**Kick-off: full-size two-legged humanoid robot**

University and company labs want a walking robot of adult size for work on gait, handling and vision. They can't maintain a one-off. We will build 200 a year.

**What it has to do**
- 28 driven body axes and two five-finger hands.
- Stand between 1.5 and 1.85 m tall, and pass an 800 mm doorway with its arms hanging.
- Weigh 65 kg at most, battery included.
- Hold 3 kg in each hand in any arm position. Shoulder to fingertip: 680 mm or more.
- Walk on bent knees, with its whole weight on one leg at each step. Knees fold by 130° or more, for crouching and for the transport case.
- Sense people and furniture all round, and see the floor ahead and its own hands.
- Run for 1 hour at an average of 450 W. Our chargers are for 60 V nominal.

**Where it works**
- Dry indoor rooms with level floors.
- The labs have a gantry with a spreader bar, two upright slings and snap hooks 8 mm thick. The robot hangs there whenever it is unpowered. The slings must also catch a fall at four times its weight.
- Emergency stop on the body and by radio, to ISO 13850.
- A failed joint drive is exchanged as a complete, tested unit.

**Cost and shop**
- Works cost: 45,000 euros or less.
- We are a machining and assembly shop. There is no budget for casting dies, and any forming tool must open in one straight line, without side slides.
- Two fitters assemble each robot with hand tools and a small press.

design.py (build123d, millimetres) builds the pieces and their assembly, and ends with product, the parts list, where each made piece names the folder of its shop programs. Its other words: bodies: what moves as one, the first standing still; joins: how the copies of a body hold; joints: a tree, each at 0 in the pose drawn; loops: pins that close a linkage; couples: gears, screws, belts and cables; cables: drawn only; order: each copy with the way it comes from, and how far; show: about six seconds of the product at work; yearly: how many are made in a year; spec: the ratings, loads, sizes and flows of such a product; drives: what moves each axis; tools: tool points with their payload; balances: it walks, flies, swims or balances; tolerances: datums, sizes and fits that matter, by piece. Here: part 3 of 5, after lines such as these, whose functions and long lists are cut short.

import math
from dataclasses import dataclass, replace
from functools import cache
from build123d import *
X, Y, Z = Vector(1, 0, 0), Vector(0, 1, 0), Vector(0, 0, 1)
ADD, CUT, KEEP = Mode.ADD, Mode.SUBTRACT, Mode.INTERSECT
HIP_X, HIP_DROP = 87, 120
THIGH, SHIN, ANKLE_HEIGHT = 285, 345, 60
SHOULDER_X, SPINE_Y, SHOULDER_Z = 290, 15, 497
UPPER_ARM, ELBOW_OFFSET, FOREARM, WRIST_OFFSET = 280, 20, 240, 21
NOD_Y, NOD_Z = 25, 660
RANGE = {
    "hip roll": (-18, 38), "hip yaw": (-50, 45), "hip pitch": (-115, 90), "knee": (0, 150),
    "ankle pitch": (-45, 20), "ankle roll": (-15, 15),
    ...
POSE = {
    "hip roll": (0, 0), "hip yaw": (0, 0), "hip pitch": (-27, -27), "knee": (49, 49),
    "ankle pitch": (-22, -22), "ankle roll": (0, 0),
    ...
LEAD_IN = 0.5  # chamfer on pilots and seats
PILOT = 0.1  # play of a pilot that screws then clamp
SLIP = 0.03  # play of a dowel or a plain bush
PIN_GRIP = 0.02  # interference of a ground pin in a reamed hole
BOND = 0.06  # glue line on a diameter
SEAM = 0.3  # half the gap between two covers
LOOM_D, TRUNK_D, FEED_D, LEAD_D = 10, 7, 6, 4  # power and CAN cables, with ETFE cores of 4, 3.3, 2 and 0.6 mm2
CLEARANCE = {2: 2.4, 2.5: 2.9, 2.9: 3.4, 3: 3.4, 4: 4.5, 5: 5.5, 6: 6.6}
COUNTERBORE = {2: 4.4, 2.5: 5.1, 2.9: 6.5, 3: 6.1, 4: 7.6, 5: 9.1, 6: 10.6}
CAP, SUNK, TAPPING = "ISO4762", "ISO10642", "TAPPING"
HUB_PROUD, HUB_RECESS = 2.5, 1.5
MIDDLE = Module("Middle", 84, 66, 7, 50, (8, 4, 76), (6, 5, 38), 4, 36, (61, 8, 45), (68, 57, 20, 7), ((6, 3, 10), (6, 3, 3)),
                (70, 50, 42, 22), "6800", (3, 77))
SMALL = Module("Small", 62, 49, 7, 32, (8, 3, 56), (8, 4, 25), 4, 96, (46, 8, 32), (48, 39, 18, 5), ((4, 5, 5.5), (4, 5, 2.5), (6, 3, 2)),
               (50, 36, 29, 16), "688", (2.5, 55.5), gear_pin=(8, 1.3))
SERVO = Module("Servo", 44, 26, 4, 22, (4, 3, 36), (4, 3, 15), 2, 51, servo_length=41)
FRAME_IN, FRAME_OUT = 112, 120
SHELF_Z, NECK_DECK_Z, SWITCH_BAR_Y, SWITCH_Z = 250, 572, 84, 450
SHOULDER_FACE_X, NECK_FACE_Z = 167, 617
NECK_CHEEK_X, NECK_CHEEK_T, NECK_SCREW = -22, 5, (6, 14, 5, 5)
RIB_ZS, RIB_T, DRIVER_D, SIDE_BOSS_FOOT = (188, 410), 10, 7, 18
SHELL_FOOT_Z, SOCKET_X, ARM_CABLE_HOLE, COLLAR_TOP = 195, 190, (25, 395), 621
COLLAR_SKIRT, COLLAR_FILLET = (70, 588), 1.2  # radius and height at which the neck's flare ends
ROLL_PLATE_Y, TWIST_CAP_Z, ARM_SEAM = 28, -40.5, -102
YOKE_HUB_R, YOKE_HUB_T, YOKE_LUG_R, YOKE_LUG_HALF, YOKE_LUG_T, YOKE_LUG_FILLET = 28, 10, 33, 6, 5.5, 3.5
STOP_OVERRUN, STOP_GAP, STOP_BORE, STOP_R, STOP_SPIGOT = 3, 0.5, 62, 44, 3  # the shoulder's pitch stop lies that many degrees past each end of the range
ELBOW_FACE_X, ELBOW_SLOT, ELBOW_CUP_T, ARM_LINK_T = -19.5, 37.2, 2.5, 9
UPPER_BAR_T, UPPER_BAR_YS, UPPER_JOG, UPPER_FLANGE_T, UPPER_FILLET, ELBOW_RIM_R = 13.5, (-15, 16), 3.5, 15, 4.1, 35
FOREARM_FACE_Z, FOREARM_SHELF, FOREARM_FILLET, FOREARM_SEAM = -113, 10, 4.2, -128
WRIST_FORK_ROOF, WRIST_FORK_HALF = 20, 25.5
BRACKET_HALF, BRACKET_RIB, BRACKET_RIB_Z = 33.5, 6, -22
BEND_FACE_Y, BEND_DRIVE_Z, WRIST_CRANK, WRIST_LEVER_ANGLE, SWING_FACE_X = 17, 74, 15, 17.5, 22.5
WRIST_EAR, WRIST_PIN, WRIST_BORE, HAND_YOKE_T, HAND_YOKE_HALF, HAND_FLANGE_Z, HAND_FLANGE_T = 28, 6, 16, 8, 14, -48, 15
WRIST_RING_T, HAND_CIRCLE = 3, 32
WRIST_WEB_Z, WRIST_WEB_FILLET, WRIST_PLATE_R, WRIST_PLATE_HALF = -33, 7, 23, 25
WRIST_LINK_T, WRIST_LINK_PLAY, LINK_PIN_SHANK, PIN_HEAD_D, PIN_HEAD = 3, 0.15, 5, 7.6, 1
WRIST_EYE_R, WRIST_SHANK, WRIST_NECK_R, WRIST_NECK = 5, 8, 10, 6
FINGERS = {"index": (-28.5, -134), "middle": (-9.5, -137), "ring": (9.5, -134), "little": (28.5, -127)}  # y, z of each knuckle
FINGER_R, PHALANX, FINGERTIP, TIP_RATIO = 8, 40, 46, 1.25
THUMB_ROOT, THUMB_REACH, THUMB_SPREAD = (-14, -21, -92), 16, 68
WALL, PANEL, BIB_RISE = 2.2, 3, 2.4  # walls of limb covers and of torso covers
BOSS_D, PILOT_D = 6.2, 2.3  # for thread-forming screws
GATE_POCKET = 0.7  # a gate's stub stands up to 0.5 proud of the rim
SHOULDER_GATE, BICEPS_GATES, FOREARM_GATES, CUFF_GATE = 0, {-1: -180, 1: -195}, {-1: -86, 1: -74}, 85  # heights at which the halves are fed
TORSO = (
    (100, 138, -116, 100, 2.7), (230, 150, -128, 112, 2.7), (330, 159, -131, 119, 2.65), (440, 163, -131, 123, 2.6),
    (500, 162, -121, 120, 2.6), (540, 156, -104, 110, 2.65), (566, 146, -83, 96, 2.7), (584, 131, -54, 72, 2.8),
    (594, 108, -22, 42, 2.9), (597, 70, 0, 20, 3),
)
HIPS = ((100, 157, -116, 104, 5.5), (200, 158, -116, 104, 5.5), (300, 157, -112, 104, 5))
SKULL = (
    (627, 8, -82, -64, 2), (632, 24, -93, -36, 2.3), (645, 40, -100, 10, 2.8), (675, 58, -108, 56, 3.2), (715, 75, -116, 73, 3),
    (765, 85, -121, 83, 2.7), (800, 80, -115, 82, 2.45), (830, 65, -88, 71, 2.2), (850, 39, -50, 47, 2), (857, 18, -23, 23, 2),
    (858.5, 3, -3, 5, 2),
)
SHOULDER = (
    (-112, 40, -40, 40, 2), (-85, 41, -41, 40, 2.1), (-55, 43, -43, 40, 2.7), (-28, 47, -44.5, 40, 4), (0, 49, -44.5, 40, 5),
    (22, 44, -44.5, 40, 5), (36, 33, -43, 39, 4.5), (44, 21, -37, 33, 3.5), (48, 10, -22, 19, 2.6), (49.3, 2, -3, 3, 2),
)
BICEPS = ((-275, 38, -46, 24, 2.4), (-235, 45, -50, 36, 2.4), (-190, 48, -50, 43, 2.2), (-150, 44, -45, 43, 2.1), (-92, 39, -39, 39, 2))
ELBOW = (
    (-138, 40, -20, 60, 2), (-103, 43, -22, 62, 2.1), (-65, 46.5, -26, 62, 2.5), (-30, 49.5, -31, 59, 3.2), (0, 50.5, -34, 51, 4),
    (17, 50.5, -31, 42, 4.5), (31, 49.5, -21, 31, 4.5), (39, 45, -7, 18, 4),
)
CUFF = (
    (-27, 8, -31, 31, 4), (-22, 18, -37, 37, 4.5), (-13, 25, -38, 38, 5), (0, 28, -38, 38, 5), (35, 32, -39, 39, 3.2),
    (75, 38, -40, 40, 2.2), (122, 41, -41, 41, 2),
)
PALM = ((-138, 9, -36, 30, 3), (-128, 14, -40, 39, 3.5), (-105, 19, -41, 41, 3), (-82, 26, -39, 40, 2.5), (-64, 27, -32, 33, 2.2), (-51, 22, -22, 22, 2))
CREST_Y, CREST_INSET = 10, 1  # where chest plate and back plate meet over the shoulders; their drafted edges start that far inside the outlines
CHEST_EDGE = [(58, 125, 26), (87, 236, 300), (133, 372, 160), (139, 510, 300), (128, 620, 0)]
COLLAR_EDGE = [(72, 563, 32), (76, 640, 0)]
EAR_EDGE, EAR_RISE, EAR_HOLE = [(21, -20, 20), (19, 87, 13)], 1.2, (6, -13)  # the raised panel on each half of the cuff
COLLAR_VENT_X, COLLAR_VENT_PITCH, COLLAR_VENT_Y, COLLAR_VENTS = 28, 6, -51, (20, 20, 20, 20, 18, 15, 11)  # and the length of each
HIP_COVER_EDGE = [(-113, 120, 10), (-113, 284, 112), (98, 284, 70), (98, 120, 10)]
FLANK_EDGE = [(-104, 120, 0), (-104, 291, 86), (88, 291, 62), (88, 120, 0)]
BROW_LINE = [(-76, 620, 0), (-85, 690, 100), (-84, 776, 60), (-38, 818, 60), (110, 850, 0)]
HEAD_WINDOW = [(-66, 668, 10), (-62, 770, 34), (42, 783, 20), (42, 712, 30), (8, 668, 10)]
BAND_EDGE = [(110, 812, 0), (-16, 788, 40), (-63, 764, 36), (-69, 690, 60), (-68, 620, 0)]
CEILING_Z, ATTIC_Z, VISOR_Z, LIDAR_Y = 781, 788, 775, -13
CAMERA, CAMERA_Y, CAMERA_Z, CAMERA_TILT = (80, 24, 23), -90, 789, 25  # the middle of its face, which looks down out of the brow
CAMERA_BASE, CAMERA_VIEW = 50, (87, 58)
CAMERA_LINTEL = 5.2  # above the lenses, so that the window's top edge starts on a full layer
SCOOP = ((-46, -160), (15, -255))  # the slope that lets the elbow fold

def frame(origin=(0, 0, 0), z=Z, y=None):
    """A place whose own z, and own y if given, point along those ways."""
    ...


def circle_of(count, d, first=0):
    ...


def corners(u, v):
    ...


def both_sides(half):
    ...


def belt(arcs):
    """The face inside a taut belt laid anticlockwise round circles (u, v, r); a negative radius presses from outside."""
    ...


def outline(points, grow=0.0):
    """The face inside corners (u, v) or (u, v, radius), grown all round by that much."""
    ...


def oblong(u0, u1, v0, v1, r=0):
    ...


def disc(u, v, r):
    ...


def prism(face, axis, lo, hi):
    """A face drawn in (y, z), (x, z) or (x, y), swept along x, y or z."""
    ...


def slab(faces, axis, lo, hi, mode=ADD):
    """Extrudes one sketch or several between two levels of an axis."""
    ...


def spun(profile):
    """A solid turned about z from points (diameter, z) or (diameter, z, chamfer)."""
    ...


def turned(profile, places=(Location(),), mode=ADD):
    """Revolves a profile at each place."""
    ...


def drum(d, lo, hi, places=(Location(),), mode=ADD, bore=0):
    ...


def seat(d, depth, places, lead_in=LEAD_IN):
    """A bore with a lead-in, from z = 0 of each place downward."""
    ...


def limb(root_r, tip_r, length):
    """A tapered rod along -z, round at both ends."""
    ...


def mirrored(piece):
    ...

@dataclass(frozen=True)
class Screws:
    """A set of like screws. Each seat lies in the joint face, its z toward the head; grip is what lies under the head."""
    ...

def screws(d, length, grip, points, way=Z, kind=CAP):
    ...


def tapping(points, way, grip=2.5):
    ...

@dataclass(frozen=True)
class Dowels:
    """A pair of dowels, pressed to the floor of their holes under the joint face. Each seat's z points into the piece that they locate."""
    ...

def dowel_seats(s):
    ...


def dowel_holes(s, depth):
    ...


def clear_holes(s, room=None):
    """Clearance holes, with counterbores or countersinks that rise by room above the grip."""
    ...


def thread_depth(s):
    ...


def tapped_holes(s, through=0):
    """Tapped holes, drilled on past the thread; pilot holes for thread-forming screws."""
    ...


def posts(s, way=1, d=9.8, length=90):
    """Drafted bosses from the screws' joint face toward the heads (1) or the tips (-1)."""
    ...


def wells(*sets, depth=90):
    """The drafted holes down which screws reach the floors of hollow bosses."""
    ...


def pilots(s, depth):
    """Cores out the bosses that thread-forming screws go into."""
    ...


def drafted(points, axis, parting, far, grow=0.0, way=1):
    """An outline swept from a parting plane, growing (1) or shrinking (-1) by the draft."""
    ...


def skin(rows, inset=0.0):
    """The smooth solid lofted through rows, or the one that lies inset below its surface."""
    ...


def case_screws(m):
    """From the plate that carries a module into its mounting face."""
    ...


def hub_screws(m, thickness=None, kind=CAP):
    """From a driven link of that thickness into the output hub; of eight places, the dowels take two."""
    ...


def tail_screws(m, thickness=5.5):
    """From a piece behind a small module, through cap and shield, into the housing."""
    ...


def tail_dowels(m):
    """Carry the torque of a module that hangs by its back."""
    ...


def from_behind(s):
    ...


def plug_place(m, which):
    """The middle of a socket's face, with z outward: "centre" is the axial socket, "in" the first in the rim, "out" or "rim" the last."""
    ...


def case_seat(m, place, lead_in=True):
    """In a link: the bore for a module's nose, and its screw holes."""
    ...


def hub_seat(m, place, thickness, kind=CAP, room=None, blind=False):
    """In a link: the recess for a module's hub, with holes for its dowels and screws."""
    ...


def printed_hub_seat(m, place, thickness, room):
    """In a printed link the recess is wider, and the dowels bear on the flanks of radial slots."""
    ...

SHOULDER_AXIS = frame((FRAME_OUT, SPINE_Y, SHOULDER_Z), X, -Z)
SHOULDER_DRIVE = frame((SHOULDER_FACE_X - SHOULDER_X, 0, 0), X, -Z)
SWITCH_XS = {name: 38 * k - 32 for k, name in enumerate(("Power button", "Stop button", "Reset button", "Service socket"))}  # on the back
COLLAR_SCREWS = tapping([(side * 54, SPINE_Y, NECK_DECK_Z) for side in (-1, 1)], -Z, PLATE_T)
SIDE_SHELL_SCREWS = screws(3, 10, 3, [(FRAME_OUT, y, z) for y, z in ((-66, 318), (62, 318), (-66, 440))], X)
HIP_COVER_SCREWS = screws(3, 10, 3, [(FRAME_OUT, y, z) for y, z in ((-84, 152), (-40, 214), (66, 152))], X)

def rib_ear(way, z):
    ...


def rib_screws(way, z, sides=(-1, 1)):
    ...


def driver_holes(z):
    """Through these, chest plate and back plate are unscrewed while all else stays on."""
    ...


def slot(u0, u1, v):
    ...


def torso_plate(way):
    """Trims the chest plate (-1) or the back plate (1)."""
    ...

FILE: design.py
def make_back_plate(body=None):
    vents = [slot(side * 30, side * 90, z) for side in (-1, 1) for z in range(340, 396, 14)]
    with BuildPart() as part:
        add(body or skin(TORSO))
        torso_plate(1)
        add(skin(TORSO, PANEL), mode=CUT)
        add([drafted(vent, "y", 95, 141, 0, -1) for vent in vents], mode=CUT)
        turned([(0, 100), (31.5, 100), (29.5, 141), (0, 141)], [frame((x, 0, SWITCH_Z), Y) for x in SWITCH_XS.values()], CUT)
    return part.part


def make_cover_rib(way, z):
    """Bonded inside the chest plate (-1) or back plate (1), and screwed between the side frames."""
    half, ear = 66 if z < SHELF_Z else 100, rib_ear(way, z)
    plan = [(half, 140), (half, ear + 20), (FRAME_IN, ear + 6), (FRAME_IN, ear - 6), (FRAME_IN - 16, ear - 6), (half - 22, ear + 14), (0.5 * half, ear / 2 + 64)]
    with BuildPart() as part:
        slab(outline([(u, way * v) for u, v in both_sides(plan)]), "z", z - RIB_T / 2, z + RIB_T / 2)
        add(skin(TORSO, PANEL + 0.15), mode=KEEP)
        tapped_holes(rib_screws(way, z))
    return part.part


def neck_cone(inset):
    r, z = COLLAR_SKIRT
    with BuildPart() as part:
        with BuildSketch(Plane.XZ.offset(-SPINE_Y)):
            with BuildLine():
                flare = ThreePointArc((35 - inset, COLLAR_TOP), (46 - inset, 602 - inset), (r - inset, z - inset))
                Polyline(flare @ 1, (r + 1 - inset, 566), (0, 566), (0, COLLAR_TOP), flare @ 0)
            make_face()
        revolve(axis=Axis((0, SPINE_Y, 0), Z))
    return part.part


@cache
def collar_body(inset=0.0):
    """The torso with the neck's cone, whose skirt has a rounded foot before and behind."""
    body, (r, z) = skin(TORSO, inset) + neck_cone(inset), COLLAR_SKIRT
    foot = [e for e in body.edges().filter_by_position(Axis.Z, NECK_DECK_Z, z - inset) if r + 0.01 < math.hypot((e @ 0.5).X, (e @ 0.5).Y - SPINE_Y) + inset < r + 1]
    return body.fillet(COLLAR_FILLET + inset, foot)


def make_collar(body=None):
    with BuildPart() as part:
        add(body or collar_body())
        slab(outline(both_sides(COLLAR_EDGE), -SEAM), "y", -200, 200, KEEP)
        add(collar_body(WALL).cut(*posts(COLLAR_SCREWS, -1, BOSS_D)), mode=CUT)
        pilots(COLLAR_SCREWS, 21)
        for k, length in enumerate(COLLAR_VENTS):
            vent = [(COLLAR_VENT_X + k * COLLAR_VENT_PITCH + u, COLLAR_VENT_Y - length / 2 + v, 1) for u, v in corners(1.4, length / 2)]
            add([drafted([(side * u, v, r) for u, v, r in vent], "z", 560, 600, way=-1) for side in (-1, 1)], mode=CUT)
    return part.part


@cache
def flank_body(inset=0.0):
    """The torso with the flared socket round the shoulder module, rounded at its root."""
    rows = [(105, 84, -7), (145, 77, -7), (168, 66, -7), (185, 55, -6), (SOCKET_X - inset, 47, -4)]  # x, radius, drop
    socket = Solid.make_loft([Wire.make_circle(r - inset, Plane((x, SPINE_Y, SHOULDER_Z + drop), -Z, X)) for x, r, drop in rows])
    body = skin(TORSO, inset) + socket
    return body.fillet(PANEL / 2 + inset, new_edges(skin(TORSO, inset), socket, combined=body))


def make_left_side_shell(body=None):
    with BuildPart() as part:
        add(body or flank_body())
        slab(outline([(60, SHELL_FOOT_Z + 1), (200, SHELL_FOOT_Z - 4), (200, 620), (60, 620)]), "y", -139, 139, KEEP)
        add([drafted(both_sides(CHEST_EDGE), "y", CREST_Y, way * 140, 2 * SEAM - CREST_INSET) for way in (-1, 1)], mode=CUT)
        add(drafted(FLANK_EDGE, "x", 50, 201, way=-1), mode=CUT)
        add(flank_body(PANEL).cut(*posts(SIDE_SHELL_SCREWS)), mode=CUT)
        add(posts(SIDE_SHELL_SCREWS, length=SIDE_BOSS_FOOT))  # the top boss reaches in behind the chest plate's edge
        turned([(0, 60), (63, 60), (61, 81), (0, 81)], [SHOULDER_AXIS], CUT)
        turned([(0, 140), (17, 140), (14, 201), (0, 201)], [frame((0, *ARM_CABLE_HOLE), X)], CUT)
        add(wells(SIDE_SHELL_SCREWS), mode=CUT)
        driver_holes(RIB_ZS[1])
    return part.part


def make_right_side_shell():
    return mirrored(make_left_side_shell())


def make_left_hip_cover(body=None):
    with BuildPart() as part:
        add(body or skin(HIPS))
        add(drafted(HIP_COVER_EDGE, "x", FRAME_OUT, 200), mode=KEEP)
        add(skin(HIPS, PANEL).cut(*posts(HIP_COVER_SCREWS)), mode=CUT)
        add(wells(HIP_COVER_SCREWS), mode=CUT)
        driver_holes(RIB_ZS[0])
    return part.part


def make_right_hip_cover():
    return mirrored(make_left_hip_cover())


# ================================================================ neck and head, drawn in the torso's frame
TURN_DRIVE = frame((0, SPINE_Y, NECK_FACE_Z), Z, Y)
NOD_DRIVE = frame((20, NOD_Y, NOD_Z), X, Y)
JAW_IN, JAW_T = NOD_DRIVE.position.X + SERVO.seat, 9
JAW_OUT, IDLE_JAW_IN = JAW_IN + JAW_T + 6, 32
NOD_IDLER = frame((NECK_CHEEK_X - NECK_CHEEK_T, NOD_Y, NOD_Z), -X)
NECK_CHEEK_SCREWS = screws(3, 10, NECK_CHEEK_T - 0.2, [(NECK_CHEEK_X, SPINE_Y + v, NECK_FACE_Z + SERVO.seat + 4.5) for v in (-7.5, 7.5)], -X, SUNK)
VISOR_SCREWS = tapping([(side * 9, 37, ATTIC_Z + 50) for side in (-1, 1)], -Z)
LIDAR_SCREWS = screws(3, 10, 5, [(x, LIDAR_Y + y, ATTIC_Z) for x, y in corners(24, 18)], -Z)
CAMERA_AT = Pos(0, CAMERA_Y, CAMERA_Z) * Rot(CAMERA_TILT, 0, 0)
CAMERA_SCREWS = screws(3, 8, 3, [(side * 22.5, 18, -CAMERA[2] / 2) for side in (-1, 1)], -Z)
GUIDE_AT = Pos(0, SPINE_Y + 22, NECK_FACE_Z + SERVO.seat + 4.2)
GUIDE_EYES, GUIDE_EYE_Y = (-5.5, 0, 5.5), 6.5
GUIDE_SCREWS = screws(3, 8, 3, [(x, 0, 0) for x in (-12.5, 12.5)], Y)
PILLAR_BORE = (Vector(42, 48, 698), Vector(58, 49, ATTIC_Z + 1))  # a sensor cable rises in each rear pillar


def make_neck_bracket():
    base, x = NECK_FACE_Z + SERVO.seat, NOD_DRIVE.position.X
    with BuildPart() as part:
        half = [(NECK_CHEEK_X, 22, 6), (x + SERVO.nose, 22, 0)]
        slab(outline([(u, SPINE_Y - v, r) for u, v, r in half] + [(u, SPINE_Y + v, r) for u, v, r in half[::-1]]), "z", base, base + 8)
        slab(belt([(NOD_Y, NOD_Z, 23), (SPINE_Y - 22, base + 8, 0), (SPINE_Y + 22, base + 8, 0)]), "x", x, x + SERVO.nose)
        hub_seat(SERVO, TURN_DRIVE, 8)
        case_seat(SERVO, NOD_DRIVE, lead_in=False)
        tapped_holes(NECK_CHEEK_SCREWS)
        tapped_holes(GUIDE_SCREWS.at(GUIDE_AT))
    return part.part


def make_neck_guide():
    """The head's three leads snap into its eyes and go round with the neck; their slack lies under the collar."""
    with BuildPart() as part:
        slab(outline(both_sides([(16, 0), (16, 3), (9, 3), (9, GUIDE_EYE_Y + 3, 1)])), "z", -3.8, 3.8)
        slab([disc(x, GUIDE_EYE_Y, LEAD_D / 2 - 0.1) for x in GUIDE_EYES], "z", -4, 4, CUT)
        slab([oblong(x - 1.5, x + 1.5, GUIDE_EYE_Y, 12) for x in GUIDE_EYES], "z", -4, 4, CUT)
        clear_holes(GUIDE_SCREWS, 0)
    return part.part


def make_neck_cheek():
    """Carries the head's second pivot, opposite the servo."""
    base = NECK_FACE_Z + SERVO.seat
    with BuildPart() as part:
        slab(belt([(SPINE_Y - 12, base, 0), (SPINE_Y + 12, base, 0), (NOD_Y, NOD_Z, 8), (SPINE_Y - 12, base + 9, 0)]), "x", NECK_CHEEK_X - NECK_CHEEK_T, NECK_CHEEK_X)
        drum(NECK_SCREW[2], -NECK_CHEEK_T, 0, [NOD_IDLER], CUT)  # M5
        clear_holes(NECK_CHEEK_SCREWS)
    return part.part


def face_opening():
    """A funnel: wide and arched at the face, narrower between the pillars."""
    outer = [(0, 635), (31, 651), (54, 695), (67, 755), (51, 792), (0, 805)]
    inner = [(0, 640), (29, 654), (50, 694), (58, 742), (45, 768), (0, 772)]
    loops = [[(x, y, z) for x, z in [*half, *[(-x, z) for x, z in half[-2:0:-1]]]] for half, y in ((outer, -126), (inner, -72), (inner, -45))]
    return Solid.make_loft([Wire([Edge.make_spline([Vector(p) for p in loop], periodic=True, parameters=list(range(11)))]) for loop in loops], ruled=True)


def camera_view():
    """The window that both lenses look through, flared by their field of view."""
    def rim(reach):
        u, v = (start + reach * math.tan(math.radians(angle / 2)) for start, angle in zip((CAMERA_BASE / 2 + 5, CAMERA_LINTEL), CAMERA_VIEW))
        return Plane.XZ.offset(reach).location * oblong(-u, u, -v - 6, v, 4).outer_wire()

    return Solid.make_loft([rim(0), rim(30)], ruled=True)


def crown(grow=0.0):
    """All that lies above and before the side bands."""
    return outline([*BROW_LINE, (110, 880), (-140, 880), (-140, 620)], grow)


def make_head_frame():
    """Face ring, rear pillars, jaw and the ceiling that carries the sensors."""
    (low, high), (width, depth, height) = PILLAR_BORE, CAMERA
    with BuildPart() as part:
        add(skin(SKULL))
        slab(crown(-SEAM), "x", -90, 90, KEEP)
        slab(oblong(-140, 110, VISOR_Z - SEAM, 880), "x", -90, 90, CUT)
        add(skin(SKULL, WALL))
        slab(oblong(-140, 110, 815, 880), "x", -90, 90, CUT)
        add(skin(SKULL, 2 * WALL) & prism(outline([(-114, 820), (-84, ATTIC_Z), (110, ATTIC_Z), (110, 820)]), "x", -90, 90), mode=CUT)
        drum(12, -51, 0, [Pos(p.position) for p in VISOR_SCREWS.seats])
        add(CAMERA_AT * prism(oblong(-width / 2 - 0.5, width / 2 + 0.5, -height / 2, height / 2 + 0.5, 7.5), "y", -0.5, depth + 5), mode=CUT)
        add(CAMERA_AT * camera_view(), mode=CUT)
        slab(oblong(-33, 33, CAMERA_Y - 4, CAMERA_Y + 8.5, 3), "z", CAMERA_Z - 20, CAMERA_Z - 6, CUT)  # blunts the front edge of the camera's seat
        add(face_opening(), mode=CUT)
        slab(outline(HEAD_WINDOW), "x", -90, 90, CUT)
        sill = Solid.extrude(Plane.YZ.offset(47) * outline(HEAD_WINDOW), Vector(27, 0, -16))  # bevelled, so that the window has no sharp edge
        add([sill, sill.mirror(Plane.YZ)], mode=CUT)
        slab(outline(both_sides([(IDLE_JAW_IN, 600), (IDLE_JAW_IN, 690, 6), (43, 703, 20), (45, CEILING_Z, 12)])), "y", -46, 110, CUT)
        slab(outline([(-110, 600), (-110, 629), (-65, 629), (-62, 650, 10), (0, 654), (60, 654), (60, 600)]), "x", -90, 90, CUT)
        jaw = belt([(-63, 660, 8), (NOD_Y, NOD_Z, 19), (40, 684, 8), (4, 690, -18)])
        slab(jaw, "x", JAW_IN, JAW_OUT)
        slab(jaw, "x", -IDLE_JAW_IN, -JAW_OUT)
        drum(NECK_SCREW[0] + 0.4, 0, NECK_SCREW[1], [NOD_IDLER], CUT)
        slab(disc(NOD_Y, NOD_Z, 6.5), "x", -JAW_OUT, -90, CUT)
        printed_hub_seat(SERVO, NOD_DRIVE, JAW_T, room=30)
        drum(42, 740, ATTIC_Z, [Pos(0, LIDAR_Y)], CUT)
        bore = Plane(low, z_dir=high - low) * spun([(0, -8), (LEAD_D + 2, -8), (LEAD_D + 2, (high - low).length), (0, (high - low).length)])
        add([bore, bore.mirror(Plane.YZ)], mode=CUT)
        for side in (-1, 1):  # the leads are laid in from the side, and their plugs pass the ceiling
            slab(outline([(0, low.Z - 9), (side * (low.X - 0.5), low.Z - 9), (side * (high.X + 1), high.Z), (side * 40, high.Z), (0, low.Z)]), "y", low.Y - 3.2, low.Y + 4.2, CUT)
            slab(oblong(side * 34, side * 52, low.Y - 3.2, low.Y + 8, 2), "z", CEILING_Z - 16, high.Z, CUT)
        for holes, room in ((VISOR_SCREWS, 60), (LIDAR_SCREWS, 16), (CAMERA_SCREWS.at(CAMERA_AT), 16)):
            clear_holes(holes, room)
    return part.part


def make_visor(body=None):
    with BuildPart() as part:
        add(body or skin(SKULL))
        slab(crown(-SEAM), "x", -90, 90, KEEP)
        slab(oblong(-140, 110, 600, VISOR_Z), "x", -90, 90, CUT)
        add(skin(SKULL, WALL - SEAM).cut(*posts(VISOR_SCREWS, -1, BOSS_D)), mode=CUT)
        add(face_opening(), mode=CUT)
        pilots(VISOR_SCREWS, 11)
    return part.part


@cache
def make_left_head_band():
    with BuildPart() as part:
        add(skin(SKULL))
        slab(outline([*BROW_LINE, *BAND_EDGE]), "x", 30, 90, KEEP)
        add(skin(SKULL, WALL - 0.1), mode=CUT)
        add(face_opening(), mode=CUT)
    return part.part


def make_right_head_band():
    return mirrored(make_left_head_band())


def make_lidar():
    """Hangs dome down through the ceiling."""
    dome = ATTIC_Z - 22
    with BuildPart() as part:
        slab(oblong(-32, 32, LIDAR_Y - 32, LIDAR_Y + 32, 8), "z", ATTIC_Z, ATTIC_Z + 34)
        drum(40, dome, ATTIC_Z, [Pos(0, LIDAR_Y)])
        with Locations((0, LIDAR_Y, dome)):
            Sphere(19.5)
        drum(3, -thread_depth(LIDAR_SCREWS), 0, LIDAR_SCREWS.seats, CUT)
    return part.part


def make_camera():
    width, depth, height = CAMERA
    with BuildPart() as part:
        slab(oblong(-width / 2, width / 2, -height / 2, height / 2, 8), "y", 0, depth)
        slab([disc(x, 0, 4) for x in (-CAMERA_BASE / 2, -11, 11, CAMERA_BASE / 2)], "y", 0, 0.5, CUT)  # stereo lenses, colour lens and projector
        drum(3, -thread_depth(CAMERA_SCREWS), 0, CAMERA_SCREWS.seats, CUT)
    return part.part


# ================================================================ arm links
ARM_ROLL_HUB = frame((0, ROLL_PLATE_Y, 0), Y, -X)
ARM_ROLL_DRIVE = Rot(0, -180 / SMALL.case_bolts[0], 0) * ARM_ROLL_HUB
TWIST_DRIVE = frame((0, 0, TWIST_CAP_Z - SMALL.back), -Z, -X)
ELBOW_AT = Pos(0, -ELBOW_OFFSET, -UPPER_ARM)
ELBOW_DRIVE = frame((ELBOW_FACE_X, 0, 0), -X, Vector(0, 1, 1).normalized())
FOREARM_DRIVE = frame((0, ELBOW_OFFSET, FOREARM_FACE_Z), -Z, X)
WRIST_AT = Pos(0, ELBOW_OFFSET, -FOREARM)
BEND_DRIVE = frame((0, BEND_FACE_Y, BEND_DRIVE_Z), Y, X)
SWING_DRIVE = frame((SWING_FACE_X, 0, 0), X, Z)
WRIST_LEVER = Rot(0, -WRIST_LEVER_ANGLE, 0) * Pos(WRIST_CRANK, WRIST_EAR, 0)
UPPER_LINK_X, FOREARM_LINK_X = ELBOW_FACE_X - SMALL.nose, ELBOW_FACE_X - SMALL.seat - ARM_LINK_T
CHEEK_Y, HAND_YOKE_X = BEND_FACE_Y + SERVO.nose, SWING_FACE_X + SERVO.seat
WRIST_CRANK_T = WRIST_EAR - BEND_FACE_Y - SERVO.seat
SHOULDER_CLIP, FORK_CLIP = frame((BRACKET_HALF, 6, -34), X, Vector(0, -1, 1).normalized()), frame((WRIST_FORK_HALF, -11, 102), X)

STOP_T = MIDDLE.seat - MIDDLE.nose + YOKE_LUG_T
STOP_ANGLE = sum(RANGE["shoulder pitch"]) / 2  # from the back of the shoulder, opposite the yoke's lug in the middle of its travel
STOP_AT = Rot(STOP_ANGLE, 0, 0) * frame((SHOULDER_DRIVE.position.X + MIDDLE.nose, 0, 0), X, Y)
STOP_SCREWS = screws(4, 20, MIDDLE.nose + STOP_T, [(u, v, -MIDDLE.nose) for u, v, _ in (p.position for p in case_screws(MIDDLE).seats[1:3])])
SHOULDER_SHELL_SCREWS = screws(3, 8, 3, [(side * 29, ROLL_PLATE_Y, TWIST_CAP_Z + 2) for side in (-1, 1)], Y)
SHOULDER_TIES = tapping([(0, -18, 38.6), (36, -20, -16)], Y)
BICEPS_SCREWS = screws(3, 10, 3, [(UPPER_LINK_X + 5, 16, z) for z in (-130, -200)], Y)
BICEPS_TIES = tapping([(side * 33.5, 0, -150) for side in (-1, 1)], Y)
ELBOW_COVER_SCREWS = replace(from_behind(tail_screws(SMALL, ELBOW_CUP_T)), kind=SUNK).at(ELBOW_AT * ELBOW_DRIVE)
FOREARM_SERVO_SCREWS = replace(case_screws(SERVO), length=10, grip=5.8, kind=CAP).at(FOREARM_DRIVE)
FOREARM_SHELL_SCREWS = screws(3, 8, 2, [(FOREARM_LINK_X, y, z) for y, z in ((8, -32), (16, -70))], -X)
FOREARM_TIES = tapping([(0, 52, -48), (0, 52, -110), (0, -12, -104)], -X)
CUFF_SCREWS = screws(3, 16, 9, [(x, CHEEK_Y, 102) for x in (-16, 16)], Y)
CUFF_HALVES = (Location(), Rot(0, 0, 180))
WRIST_COVER_SCREWS = screws(3, 8, 2.2, [(HAND_YOKE_X + HAND_YOKE_T, 0, 0)], X)
SKIRT_SCREWS = Screws(3, 8, 3, [frame((HAND_YOKE_X + HAND_YOKE_T / 2, side * HAND_YOKE_HALF, -26), Y * side) for side in (-1, 1)])
HAND_SCREWS = screws(3, 16, 6 + WRIST_RING_T, [(u, v, HAND_FLANGE_Z - WRIST_RING_T) for u, v in circle_of(4, HAND_CIRCLE, 45)])  # the hand's flange
HAND_DOWELS = Dowels(3, 16, 8, [frame((u, v, HAND_FLANGE_Z), -Z) for u, v in circle_of(2, HAND_CIRCLE, 90)])


def make_shoulder_yoke():
    """From the pitch hub, round behind the shoulder, to the roll hub. The lug on its hub meets the shoulder stop."""
    root, boss = SHOULDER_DRIVE.position.X + MIDDLE.seat, ROLL_PLATE_Y + SMALL.seat
    back = root + YOKE_HUB_T
    with BuildPart() as part:
        slab([disc(0, 0, YOKE_HUB_R), oblong(-YOKE_LUG_R, 0, -YOKE_LUG_HALF, YOKE_LUG_HALF)], "x", root, back)
        fillet(part.edges().filter_by(Axis.X).filter_by_position(Axis.Y, -YOKE_HUB_R, 0), YOKE_LUG_FILLET)
        slab(oblong(-YOKE_LUG_R, -YOKE_HUB_R, -YOKE_HUB_R, YOKE_HUB_R), "x", root + YOKE_LUG_T, back, CUT)  # clear of the side shell
        slab(outline([(root, -22), (back, -22), (back, -13, 7), (-58, -13, 8), (-58, 41, 8), (0, 41), (0, 50), (-72, 50, 16), (-72, 13, 7),
                      (back, 13, 7), (back, 22), (root, 22)]), "z", -11, 11)
        slab(belt([(0, 0, 20), (-46, 11, 0), (-46, -11, 0)]), "y", 41, 50)
        slab(disc(0, 0, 18), "y", boss, 41)
        hub_seat(MIDDLE, SHOULDER_DRIVE, YOKE_HUB_T, room=60)
        hub_seat(SMALL, ARM_ROLL_HUB, 50 - boss)
    return part.part


def make_shoulder_stop():
    """Keeps a limp arm from falling over the top and winding up its cable. Its spigots stand in two counterbores of the shoulder mount, whose face is z = 0."""
    low, high = RANGE["shoulder pitch"]
    turn = 180 - (high - low) / 2 - STOP_OVERRUN
    with BuildPart() as part:
        drum(2 * STOP_R, 0, STOP_T, bore=STOP_BORE)
        for side in (-1, 1):  # each end lies flat on a flank of the lug
            slab(Rot(0, 0, -side * turn) * oblong(-side * YOKE_LUG_HALF, side * STOP_R, -STOP_R, STOP_R), "z", 0, STOP_T, CUT)
        drum(MIDDLE.nose_d + 2 * STOP_GAP, 0, STOP_GAP, mode=CUT)  # clear of the module's nose
        spigot = COUNTERBORE[STOP_SCREWS.d] - 2 * PILOT
        turned([(0, -STOP_SPIGOT), (spigot, -STOP_SPIGOT, LEAD_IN), (spigot, 0), (0, 0)], [Pos(0, 0, MIDDLE.nose) * p for p in STOP_SCREWS.seats])
        clear_holes(STOP_SCREWS, 0)
    return part.part

def make_shoulder_bracket():
    """Carries the roll module by its face and the twist module by its back; a saddle and two ribs brace the corner between them."""
    low, high = TWIST_CAP_Z - HUB_RECESS, TWIST_CAP_Z + 5.5
    with BuildPart() as part:
        slab(oblong(-BRACKET_HALF, BRACKET_HALF, -3, ROLL_PLATE_Y), "z", high, BRACKET_RIB_Z)
        slab(oblong(BRACKET_RIB - BRACKET_HALF, BRACKET_HALF - BRACKET_RIB, -40, ROLL_PLATE_Y - 4, 9.7), "z", high, 0, CUT)
        slab(disc(0, 0, SMALL.d / 2 + 0.5), "y", -40, ROLL_PLATE_Y, CUT)
        slab(belt([(0, 0, 33), (-21, low, 0), (21, low, 0)]), "y", ROLL_PLATE_Y, ROLL_PLATE_Y + SMALL.nose)
        slab(outline(both_sides([(BRACKET_HALF, -BRACKET_HALF, 30), (BRACKET_HALF, ROLL_PLATE_Y)])), "z", low, high)
        dowel_holes(tail_dowels(SMALL).at(TWIST_DRIVE), high - TWIST_CAP_Z)
        seat(SMALL.d + PILOT, HUB_RECESS, [frame((0, 0, low), -Z)])
        case_seat(SMALL, ARM_ROLL_DRIVE, lead_in=False)
        clear_holes(from_behind(tail_screws(SMALL)).at(TWIST_DRIVE), 0)
        tapped_holes(SHOULDER_SHELL_SCREWS)
    return part.part


@cache
def make_left_upper_link():
    """A solid bar, from the flange on the twist hub to the rimmed seat of the elbow module. Its root steps out round the heads of the hub's screws."""
    top, end = TWIST_DRIVE.position.Z - SMALL.seat, -UPPER_ARM - 40
    outer, inner, (front, back), low = UPPER_LINK_X, UPPER_LINK_X + UPPER_BAR_T, UPPER_BAR_YS, top - UPPER_FLANGE_T
    flank = [(outer - UPPER_JOG, top), (inner + 2, top), (inner + 2, low), (inner - UPPER_JOG, low, UPPER_FILLET), (inner - UPPER_JOG, low - 8, 20), (inner, low - 24, 20),
             (inner, end), (outer, end), (outer, low - 24, 20), (outer - UPPER_JOG, low - 8, 20)]
    with BuildPart() as part:
        slab(belt([(back, top, 0), (front, top, 0), (front - 22, -225, -22), (-ELBOW_OFFSET, -UPPER_ARM, ELBOW_RIM_R), (back, -240, 0)]), "x", -40, 0)
        slab(outline(flank), "y", -60, 60, KEEP)
        slab(belt([(0, 0, 18), (inner + 2, back, 0), (inner + 2, front, 0)]) & oblong(inner + 2, 20, -20, 20), "z", low, top)
        drum(SMALL.d + 0.5, -SMALL.back, 0, [ELBOW_AT * ELBOW_DRIVE], CUT)
        hub_seat(SMALL, TWIST_DRIVE, UPPER_FLANGE_T + 4.2, room=0, blind=True)
        case_seat(SMALL, ELBOW_AT * ELBOW_DRIVE)
        tapped_holes(BICEPS_SCREWS)
    return part.part


def make_right_upper_link():
    return mirrored(make_left_upper_link())


@cache
def make_left_forearm_link():
    low, inner = FOREARM_FACE_Z - FOREARM_SHELF, FOREARM_LINK_X + ARM_LINK_T
    front, back = ELBOW_OFFSET - 12, ELBOW_OFFSET + 12
    root = [(inner, FOREARM_FACE_Z + 5), (inner, FOREARM_FACE_Z, FOREARM_FILLET), (inner + 5, FOREARM_FACE_Z), (inner + 5, low), (inner - 1, low), (inner - 1, FOREARM_FACE_Z + 5)]
    with BuildPart() as part:
        slab(belt([(0, 0, 20), (front, FOREARM_FACE_Z + 9, 0), (front, low, 0), (back, low, 0), (back, -55, 0)]), "x", FOREARM_LINK_X, inner)
        slab(belt([(0, ELBOW_OFFSET, 24), (inner, back + 7, -7), (FOREARM_LINK_X, back, 0), (FOREARM_LINK_X, front, 0), (inner, front - 7, -7)]), "z", low, FOREARM_FACE_Z)
        slab(outline(root), "y", front, back)
        hub_seat(SMALL, ELBOW_DRIVE, ARM_LINK_T)
        seat(SERVO.nose_d, FOREARM_SHELF, [FOREARM_DRIVE * Pos(0, 0, FOREARM_SHELF)])
        clear_holes(FOREARM_SERVO_SCREWS, FOREARM_SHELF)
        tapped_holes(FOREARM_SHELL_SCREWS, through=ARM_LINK_T)
    return part.part


def make_right_forearm_link():
    return mirrored(make_left_forearm_link())


def make_wrist_fork():
    """Holds the bend servo; the wrist block is pinned to the tips of its cheeks."""
    hub, top, half = FOREARM + FOREARM_FACE_Z - SERVO.seat, FOREARM + FOREARM_FACE_Z - FOREARM_SHELF - 1, WRIST_FORK_HALF
    with BuildPart() as part:
        slab(belt([(half, top, 0), (-half, top, 0), (0, BEND_DRIVE_Z, half), (-39, 22, -30), (0, 0, 6.5), (39, 22, -30), (0, BEND_DRIVE_Z, half)]), "y", -CHEEK_Y, CHEEK_Y)
        drum(SERVO.nose_d - 0.6, top, hub)
        slab(oblong(-BEND_FACE_Y, BEND_FACE_Y, -20, BEND_DRIVE_Z - 12), "x", -30, 30, CUT)
        drum(SERVO.d + 0.5, -SERVO.back, 0, [BEND_DRIVE], CUT)
        slab(oblong(-30, 30, BEND_DRIVE_Z - 8, BEND_DRIVE_Z + 8), "y", -CHEEK_Y, -13, CUT)  # for the servo's plug
        case_seat(SERVO, BEND_DRIVE)
        slab(oblong(-12.5, 12.5, BEND_DRIVE_Z, hub - HUB_RECESS - hub_screws(SERVO, WRIST_FORK_ROOF).grip, 4.2), "y", -CHEEK_Y, 9, CUT)  # for the heads of the hub's screws
        hub_seat(SERVO, WRIST_AT.inverse() * FOREARM_DRIVE, WRIST_FORK_ROOF, room=0)
        seat(WRIST_PIN + 2, SERVO.nose, [frame((0, side * CHEEK_Y, 0), Y * side) for side in (-1, 1)])
        for half in CUFF_HALVES:
            tapped_holes(CUFF_SCREWS.at(half))
    return part.part


def make_wrist_block():
    """Bends on the fork's pins, and carries the servo that swings the hand. Each ear runs down beside that servo as a web, past its lower screws."""
    out, low, flank = SWING_FACE_X + SERVO.nose, -WRIST_OFFSET - WRIST_PLATE_R, WRIST_PLATE_HALF - WRIST_PLATE_R
    x, _, z = WRIST_LEVER.position
    with BuildPart() as part:
        slab(belt([(0, 0, 7), (SWING_FACE_X - WRIST_WEB_FILLET, WRIST_WEB_Z, -WRIST_WEB_FILLET), (SWING_FACE_X, low - 1, 0), (out, low - 1, 0), (out, 9, 0),
                   (SWING_FACE_X, 16, -7), (x, z, 5.8)]), "y", -WRIST_EAR, WRIST_EAR)
        slab(belt([(flank, -WRIST_OFFSET, WRIST_PLATE_R), (WRIST_EAR, -7, 0), (WRIST_EAR, 20, 0), (-WRIST_EAR, 20, 0), (-WRIST_EAR, -7, 0),
                   (-flank, -WRIST_OFFSET, WRIST_PLATE_R)]), "x", -20, out, KEEP)
        slab(oblong(-20, SWING_FACE_X, -CHEEK_Y - 0.2, CHEEK_Y + 0.2), "z", low, 20, CUT)
        slab(disc(0, -WRIST_OFFSET, SERVO.d / 2 + 0.25), "x", -20, SWING_FACE_X, CUT)
        case_seat(SERVO, Pos(0, 0, -WRIST_OFFSET) * SWING_DRIVE)
        for side in (-1, 1):  # the link's pin goes into either ear, for a left or a right arm
            drum(PIN_HEAD_D + 0.4, -PIN_HEAD, 0, [frame((0, side * WRIST_EAR, 0), Y * side)], CUT)
            seat(WRIST_PIN - PIN_GRIP, 10, [frame((0, side * (WRIST_EAR - PIN_HEAD), 0), Y * side)])
            seat(LINK_PIN_SHANK - PIN_GRIP, 10, [frame((x, side * WRIST_EAR, z), Y * side)], 0.15)
    return part.part


def make_wrist_crank():
    with BuildPart() as part:
        slab(belt([(0, 0, 13), (0, WRIST_CRANK, 5.5)]), "z", SERVO.seat, SERVO.seat + WRIST_CRANK_T)
        hub_seat(SERVO, Location(), WRIST_CRANK_T, SUNK)
        seat(LINK_PIN_SHANK - PIN_GRIP, WRIST_CRANK_T, [Pos(0, WRIST_CRANK, SERVO.seat + WRIST_CRANK_T)], 0.15)
    return part.part


def make_wrist_link():
    """Its eyes are greased. The crank's screws pass beside its shank."""
    u, low, high = WRIST_SHANK / 2 + WRIST_NECK_R, WRIST_NECK, BEND_DRIVE_Z - WRIST_NECK
    with BuildPart() as part:
        slab(belt([(0, 0, WRIST_EYE_R), (u, low, -WRIST_NECK_R), (u, high, -WRIST_NECK_R),
                   (0, BEND_DRIVE_Z, WRIST_EYE_R), (-u, high, -WRIST_NECK_R), (-u, low, -WRIST_NECK_R)]), "z", 0, WRIST_LINK_T)
        drum(WRIST_PIN, 0, WRIST_LINK_T, [Pos(0, 0), Pos(0, BEND_DRIVE_Z)], CUT)
    return part.part


def make_wrist_pin():
    """Pressed through an ear of the wrist block up to its head, at z = 0; its end runs in the fork's bush."""
    end = BEND_FACE_Y - WRIST_EAR + PIN_HEAD
    with BuildPart() as part:
        turned([(0, end), (WRIST_PIN, end, 0.3), (WRIST_PIN, 0), (PIN_HEAD_D, 0), (PIN_HEAD_D, PIN_HEAD), (0, PIN_HEAD)])
    return part.part


def make_wrist_link_pin():
    """Pressed through crank or ear up to its shoulder, at z = 0; its head keeps the link on."""
    journal, neck = WRIST_PIN - SLIP, WRIST_LINK_T + 2 * WRIST_LINK_PLAY
    with BuildPart() as part:
        turned([(0, -WRIST_CRANK_T), (LINK_PIN_SHANK, -WRIST_CRANK_T, 0.3), (LINK_PIN_SHANK, 0), (journal, 0), (journal, neck),
                (PIN_HEAD_D, neck), (PIN_HEAD_D, neck + PIN_HEAD), (0, neck + PIN_HEAD)])
    return part.part


def make_cable_clip(d):
    """A bonded saddle on z = 0, for a cable along y."""
    with BuildPart() as part:
        slab(oblong(-d / 2 - 4, d / 2 + 4, -5, 5), "z", 0, 1.5)
        slab(belt([(0, 1.5 + d / 2, d / 2 + 1), (-d / 2 - 1, 0, 0), (d / 2 + 1, 0, 0)]), "y", -2, 2)
        slab([disc(0, 1.5 + d / 2, d / 2), oblong(-d / 3, d / 3, 1.5 + d / 2, 2 * d)], "y", -2, 2, CUT)
    return part.part


def make_hand_yoke():
    out, half, floor = HAND_YOKE_X + HAND_YOKE_T, HAND_YOKE_HALF, HAND_FLANGE_Z + HAND_FLANGE_T
    with BuildPart() as part:
        slab(belt([(0, 0, half), (-half, HAND_FLANGE_Z + 7, 0), (half, HAND_FLANGE_Z + 7, 0)]), "x", HAND_YOKE_X, out)
        slab(belt([(0, 0, 22), (21, -22, -8), (out, -half, 0), (out, half, 0), (21, 22, -8)]), "z", HAND_FLANGE_Z + 7, floor)
        drum(44, HAND_FLANGE_Z, HAND_FLANGE_Z + 7)
        drum(WRIST_BORE, HAND_FLANGE_Z, floor, mode=CUT)  # cable way
        hub_seat(SERVO, SWING_DRIVE, HAND_YOKE_T)
        tapped_holes(WRIST_COVER_SCREWS, through=HAND_YOKE_T)
        tapped_holes(SKIRT_SCREWS)
        clear_holes(HAND_SCREWS, 10)
        dowel_seats(HAND_DOWELS)
    return part.part


# ================================================================ arm shells
def half_shell(room, way, ties, mounts, cored):
    """Hollows the front (-1) or back (1) half of a limb shell. The back is screwed to the link, the front to the back."""
    if way > 0:
        add(room.cut(*posts(ties), *posts(mounts)), mode=CUT)
        add(wells(ties, mounts), mode=CUT)
    else:
        add(room.cut(*posts(ties, -1, BOSS_D)), mode=CUT)
        pilots(ties, cored)


def between_seams(axis, way, low, high, gate):
    """Keeps one side of the parting plane, between two heights."""
    add(drafted([(-90, low), (90, low), (90, high), (-90, high)], axis, 0, way * 60, -2 * SEAM), mode=KEEP)
    if gate is not None:
        slab(oblong(30, 99, gate - 3, gate + 3), axis, -GATE_POCKET, GATE_POCKET, CUT)  # takes the stub of the other half's gate


def round_cap(d, face, inset, way):
    return frame(z=way) * spun([(0, face - 16), (d + 3 - 2 * inset, face - 16), (d - 2 * inset, face - inset, 1), (0, face - inset)])


@cache
def shoulder_body(inset=0.0):
    return skin(SHOULDER, inset) + round_cap(83, 46.5, inset, -Y)


def cable_window():
    """The cables enter on the side toward the body."""
    return prism(outline([(-27, -15, 10), (-27, -68, 10), (0, -73), (12, -68, 6), (12, -17, 6), (0, -12)]), "x", -90, -34)


def shoulder_shell(way, body=None):
    with BuildPart() as part:
        add(body or shoulder_body())
        between_seams("y", way, ARM_SEAM, 60, SHOULDER_GATE if way > 0 else None)
        if way > 0:
            add(posts(SHOULDER_TIES, length=22))
            turned([(0, 20), (40, 20), (38, 61), (0, 61)], [frame(z=Y)], CUT)
        half_shell(shoulder_body(WALL), way, SHOULDER_TIES, SHOULDER_SHELL_SCREWS, 23)
        add(cable_window(), mode=CUT)
    return part.part


def make_left_shoulder_front():
    return shoulder_shell(-1)


def make_left_shoulder_back():
    return shoulder_shell(1)


def make_right_shoulder_front():
    return mirrored(shoulder_shell(-1))


def make_right_shoulder_back():
    return mirrored(shoulder_shell(1))


def below_scoop(grow=0.0):
    (y0, z0), (y1, z1) = SCOOP
    return outline([(2 * y0 - y1, 2 * z0 - z1), (y1, z1, 12), (70, z1 - 8), (70, -330), (2 * y0 - y1, -330)], grow)


@cache
def biceps_body():
    return skin(BICEPS) - prism(below_scoop(), "x", -60, 60)


def biceps_shell(way, body=None):
    with BuildPart() as part:
        add(body or skin(BICEPS))
        between_seams("y", way, -300, ARM_SEAM, BICEPS_GATES[-way])
        slab(below_scoop(), "x", -99, 99, CUT)
        half_shell(skin(BICEPS, WALL), way, BICEPS_TIES, BICEPS_SCREWS, 23)
    return part.part


def make_left_arm_front():
    return biceps_shell(-1)


def make_left_arm_back():
    return biceps_shell(1)


def make_right_arm_front():
    return mirrored(biceps_shell(-1))


def make_right_arm_back():
    return mirrored(biceps_shell(1))


@cache
def make_left_elbow_cover():
    """Closes the scoop in the upper arm, and cups the elbow module."""
    start, end = UPPER_LINK_X + UPPER_BAR_T + 0.5, ELBOW_FACE_X + SMALL.back

    def cup(grow):
        return belt([(-ELBOW_OFFSET, -UPPER_ARM, 33 + grow), (0, -228, 15 + grow)])

    with BuildPart() as part:
        add(skin(BICEPS, WALL + SEAM))
        slab(below_scoop(WALL), "x", -60, 60, KEEP)
        slab(below_scoop(-2 * SEAM), "x", -60, 60, CUT)
        add(prism(cup(2), "x", start, end + ELBOW_CUP_T) & prism(below_scoop(-SEAM), "x", -60, 60))
        slab(cup(0), "x", -60, end, CUT)
        slab(oblong(-17, 17, -270, -190), "x", -60, start, CUT)
        slab(oblong(2, 20, -280, -246, 4), "x", 20, end, CUT)  # the cable leaves for the forearm
        clear_holes(ELBOW_COVER_SCREWS, 0)
    return part.part


def make_right_elbow_cover():
    return mirrored(make_left_elbow_cover())


@cache
def forearm_body(inset=0.0):
    roof = outline([(-60, -150), (60, -150), (60, 37.4 - inset), (0, 39.4 - inset), (-60, 37.4 - inset)])
    return (skin(ELBOW, inset) & prism(roof, "y", -80, 80)) + [round_cap(59, 52, inset, X * way) for way in (-1, 1)]


def elbow_slots(rise=1):
    """The way of the upper arm, deep before the elbow and shallow behind it. Its floors rise by that much from the middle to the sides."""
    return [prism(outline([*both_sides([(ELBOW_SLOT, floor + rise, 12), (ELBOW_SLOT, 70)]), (0, floor)]), "y", 22, y) for floor, y in ((-71, -99), (-3, 99))]


def forearm_shell(way, body=None):
    """The half toward the body (1) is screwed to the link."""
    with BuildPart() as part:
        add(body or forearm_body())
        between_seams("x", -way, FOREARM_SEAM, 50, FOREARM_GATES[-way])
        add(elbow_slots(), mode=CUT)
        if way > 0:
            add(posts(FOREARM_SHELL_SCREWS, length=2))
        half_shell(forearm_body(WALL), way, FOREARM_TIES, FOREARM_SHELL_SCREWS, 23)
    return part.part


def make_left_inner_forearm():
    return forearm_shell(1)


def make_left_outer_forearm():
    return forearm_shell(-1)


def make_right_inner_forearm():
    return mirrored(forearm_shell(1))


def make_right_outer_forearm():
    return mirrored(forearm_shell(-1))


@cache
def cuff_body(inset=0.0):
    return skin(CUFF, inset) + (skin(CUFF, inset - EAR_RISE) & drafted(both_sides(EAR_EDGE), "y", 20, 50, -inset, -1))


def wrist_slot():
    gap = WRIST_EAR + 0.6
    return prism(outline([*both_sides([(gap, 45, 18), (gap, -60)]), (0, 47)]), "x", -99, 99)


def make_cuff_half(body=None):
    with BuildPart() as part:
        add(body or cuff_body())
        between_seams("y", 1, -40, FOREARM + FOREARM_SEAM, CUFF_GATE)
        add(wrist_slot(), mode=CUT)
        add(cuff_body(WALL).cut(*posts(CUFF_SCREWS, d=9)), mode=CUT)
        add(wells(CUFF_SCREWS), mode=CUT)
        turned([(0, 30), (5, 30), (4, 61), (0, 61)], [frame((EAR_HOLE[0], 0, EAR_HOLE[1]), Y)], CUT)  # for the grease gun
    return part.part


def make_wrist_cover():
    """Lies over the yoke; its skirts reach down beside the hand's flange."""
    plan, low, top = [(22, 44, 19), (-22, 44, 19), (-24, -46, 9), (24, -46, 9)], HAND_YOKE_X + 3.5, 41
    with BuildPart() as part:
        slab(outline(plan), "x", 8, top)
        fillet(part.faces().sort_by(Axis.X)[-1].edges(), 7)
        room = prism(outline(plan, -1.8), "x", 0, top - 1.8)
        add(room.fillet(5.2, room.faces().sort_by(Axis.X)[-1].edges()), mode=CUT)
        slab(outline([(0, 60), (low, 60), (low, -14, 22), (12, -29, 8), (12, -60), (0, -60)]), "y", -30, 30, CUT)
        drum(45, HAND_FLANGE_Z, -30, mode=CUT)
        add(posts(WRIST_COVER_SCREWS, length=top - 1 - HAND_YOKE_X - HAND_YOKE_T))
        add(posts(SKIRT_SCREWS, d=8.4, length=8.6))
        for holes in (WRIST_COVER_SCREWS, SKIRT_SCREWS):
            clear_holes(holes, 10)
    return part.part


# ================================================================ the bought hand
@cache
def make_left_palm():
    with BuildPart() as part:
        add(skin(PALM))
        for y, z in FINGERS.values():
            slab(outline([(FINGER_R + 0.4, z + FINGER_R + 0.4, FINGER_R), (-30, z + FINGER_R + 0.4), (-30, -150), (FINGER_R + 0.4, -150)]), "y", y - FINGER_R - 0.3, y + FINGER_R + 0.3, CUT)
        x, y, z = THUMB_ROOT
        slab(outline([(x + 14.5, y + 14.5, 14), (-60, y + 14.5), (-60, -60), (x + 14.5, -60)]), "z", z - 18, z + 22.3, CUT)
        drum(3, -thread_depth(HAND_SCREWS), 0, HAND_SCREWS.seats, CUT)
        dowel_holes(HAND_DOWELS.at(Pos(0, 0, -WRIST_RING_T)), 6)
    return part.part


def make_right_palm():
    return mirrored(make_left_palm())


def make_wrist_ring():
    with BuildPart() as part:
        drum(47, -WRIST_RING_T, 0, bore=12)
        drum(CLEARANCE[3], -WRIST_RING_T, 0, [Pos(p.position.X, p.position.Y) for p in HAND_SCREWS.seats + HAND_DOWELS.seats], CUT)
    return part.part


def make_cable_bush():
    with BuildPart() as part:
        drum(WRIST_BORE - BOND, HAND_FLANGE_Z, HAND_FLANGE_Z + HAND_FLANGE_T, bore=14)
    return part.part


def make_finger():
    with BuildPart() as part:
        add(limb(FINGER_R, FINGER_R - 0.5, PHALANX))
        slab(oblong(-12, 12, -PHALANX - 12, FINGER_R - PHALANX), "y", -3.6, 3.6, CUT)
        slab(oblong(FINGER_R - 3, 12, -9, 12), "y", -1.5, 1.5, CUT)  # the linkage's slot in the knuckle
        slab([disc(0, z, 1.5) for z in (0, -PHALANX)], "y", -12, 12, CUT)  # hollow pivots
    return part.part


def make_fingertip():
    with BuildPart() as part:
        add(limb(FINGER_R - 0.6, 6, FINGERTIP - 6))
        for side in (-1, 1):
            slab(outline([(12, 12), (12, -8), (0, -8), (-12, -11), (-12, 12)]), "y", side * 3.5, side * 12, CUT)
        slab(disc(0, 0, 1.5), "y", -12, 12, CUT)
        slab([disc(0, z, 1.5) for z in (-16, -30)], "x", 5, 12, CUT)  # the screws of its pad
    return part.part


def make_thumb_base():
    """Turns about z in the ball of the hand; the thumb is hinged in its cleft."""
    with BuildPart() as part:
        slab(belt([(0, 0, 14), (0, -THUMB_REACH, 13)]), "z", -12, 22)
        fillet(part.edges().filter_by(Plane.XY), 9)
        slab(outline([(11 - THUMB_REACH, 11, 10), (-40, 11), (-40, -20), (11 - THUMB_REACH, -20)]), "x", -10.2, 10.2, CUT)
    return part.part


def make_thumb():
    with BuildPart() as part:
        add(limb(10, 9, 34))
        add(Pos(0, 0, -34) * Rot(18, 0, 0) * limb(8.8, 7, 24))
        slab([disc(0, z, 1.5) for z in (0, -31)], "x", -12, 12, CUT)
    return part.part


# ================================================================ links, joints and the order of assembly
PLACES, BODIES, FASTENERS = {}, {"torso": []}, {}
JOINS, JOINTS, LOOPS, COUPLES, DRIVES, CABLES, TOOLS, ORDER = [], [], [], [], [], [], [], []
LINKS, PORTS, CAPS = {}, {}, {}

HIP_HEIGHT = ANKLE_HEIGHT + HIP_DROP + THIGH * math.cos(math.radians(POSE["hip pitch"][0])) + SHIN * math.cos(math.radians(POSE["ankle pitch"][0]))
# Rated and peak torque at the joint (N m) and speed (deg/s): motor torque x ratio x 0.9, or the drive's current limit if that is lower.
# A straight arm held out sideways with 3 kg asks 32 N m of the shoulder roll. The small modules' drives limit the peak to 75, to spare the output teeth.
# Toward the ends of its range the knee's drive lowers its current limit, so that the link never pulls with more than 10 kN.
# Both ankle motors work together; each is listed under one of the two ankle axes, with the pair's torque at mid-range
RATING = {
    "hip roll": (90, 130, 480), "hip yaw": (42, 70, 540), "hip pitch": (42, 130, 540), "knee": (94, 280, 480),
    "ankle pitch": (62, 100, 450), "ankle roll": (37, 60, 450),
    "shoulder pitch": (42, 65, 540), "shoulder roll": (36, 75, 450), "arm twist": (36, 55, 450), "elbow": (36, 75, 450),
    "forearm twist": (6, 14, 720), "wrist bend": (6, 14, 720), "wrist swing": (6, 14, 720), "neck yaw": (6, 10, 300), "neck pitch": (6, 10, 300),
}


@dataclass
class Link:
    """A rigid body. Its place is that of the left limb; side -1 mirrors it, and side 0 is the middle of the robot."""

    title: str
    place: Location
    side: int = 0

    def named(self, title):
        return ("", "left ", "right ")[self.side] + title

    @property
    def body(self):
        return self.title if self.title == "torso" else self.named(self.title)

    def point(self, p):
        x, y, z = (self.place * Pos(Vector(p))).position
        return Vector(x * (self.side or 1), y, z)

    def way(self, v, at=Location()):
        return self.point((at * Pos(Vector(v))).position) - self.point(at.position)

    def add(self, piece, at=Location(), symmetry="x"):
        """A new copy; symmetry names the axis across which the piece is its own mirror image."""
        place = self.place * at
        if self.side < 0:
            x, z = (self.way(v, at) * (-1 if symmetry == name else 1) for v, name in ((X, "x"), (Z, "z")))
            place = Plane(self.point(at.position), x, z).location
        PLACES.setdefault(piece, []).append(place)
        copy = f"{piece}-{len(PLACES[piece])}"
        BODIES.setdefault(self.body, []).append(copy)
        return copy

    def handed(self, piece):
        return self.add(self.named(piece).capitalize())

    def hinge(self, joint, title, at, axis, angle=None, span=None, kind="hinge"):
        """The link that turns on this one."""
        angle = POSE[joint][self.side < 0] if angle is None else angle
        span = span or RANGE.get(joint)
        child = Link(title, self.place * Pos(Vector(at)) * Location((0, 0, 0), tuple(axis), angle), self.side)
        JOINTS.append({"name": self.named(joint), "type": kind, "on": self.body, "moves": child.body, "at": self.point(at), "axis": self.way(axis) * (self.side or 1)})
        if span:
            JOINTS[-1]["range"] = [end - angle for end in span]
        LINKS[child.body] = child
        return child

    def loop(self, other, at, axis=X, **more):
        LOOPS.append({"between": [other.body, self.body], "at": self.point(at), "axis": self.way(axis), **more})


class Bench:
    """The steps of one sub-assembly."""

    def __init__(self, name):
        self.name, self.steps = name, []

    def put(self, what, way=None, travel=60):
        if isinstance(what, Bench):
            ORDER.append({"group": what.name, "steps": what.steps})
        step = {"put": ["@" + what.name] if isinstance(what, Bench) else what if isinstance(what, list) else [what]}
        self.steps.append(step | ({} if way is None else {"path": way} if isinstance(way, list) else {"from": way, "travel": travel}))
        return what

    def fit(self, copy, into, how, way, travel=60):
        JOINS.append([copy, into, how])
        return self.put(copy, way, travel)

    def screw(self, link, s, travel=30):
        """Screws in metal are of class 12.9, and go in with medium thread locker, kept off the plastic covers."""
        size = f"{'M' * (s.kind != TAPPING)}{s.d}x{s.length}"
        piece = {CAP: "Cap screw ", SUNK: "Countersunk screw ", TAPPING: "Shell screw "}[s.kind] + size
        FASTENERS[piece], ways = {"bought": f"{s.kind} {size}", "finish": "blackened steel"}, {}
        for place in s.seats:
            ways.setdefault(tuple(round(v, 6) for v in link.way(Z, place)), []).append(link.add(piece, place * Pos(0, 0, s.grip)))
        for way, copies in ways.items():
            self.put(copies, way, s.length + travel)

    def dowel(self, link, s, into):
        FASTENERS[f"Dowel {s.d}x{s.length}"] = {"bought": f"ISO2338 {s.d}x{s.length}"}
        pins = [link.add(f"Dowel {s.d}x{s.length}", place * Pos(0, 0, -s.sunk)) for place in s.seats]
        JOINS.extend([pin, into, "press"] for pin in pins)
        self.put(pins, link.way(Z, s.seats[0]), 20)

    def plug(self, link, socket, piece="Loom plug", sideways=None):
        """Into a module's socket: straight, or brought from the side and then pushed home."""
        joint, _, which = socket.rpartition(" ")
        case, at, m = PORTS[link.named(joint)]
        at = at * plug_place(m, which)
        return self.put(case.add(piece, at), case.way(Z, at) if sideways is None else [case.way(Z, at) * 7, case.way(sideways)], 25)

    def bearing(self, number, outer, inner, way, housing=None, shaft=None):
        """Outer and inner are the link and the place of each ring."""
        rings = [link.add(f"Bearing {number} {ring} ring", at) for ring, (link, at) in (("outer", outer), ("inner", inner))]
        JOINS.extend([ring, seat_of, "press"] for ring, seat_of in zip(rings, (housing, shaft)) if seat_of)
        return self.put(rings, way)


def seen_from(link, other, at=Location()):
    """A place on the other link, in this link's frame."""
    return link.place.inverse() * other.place * at
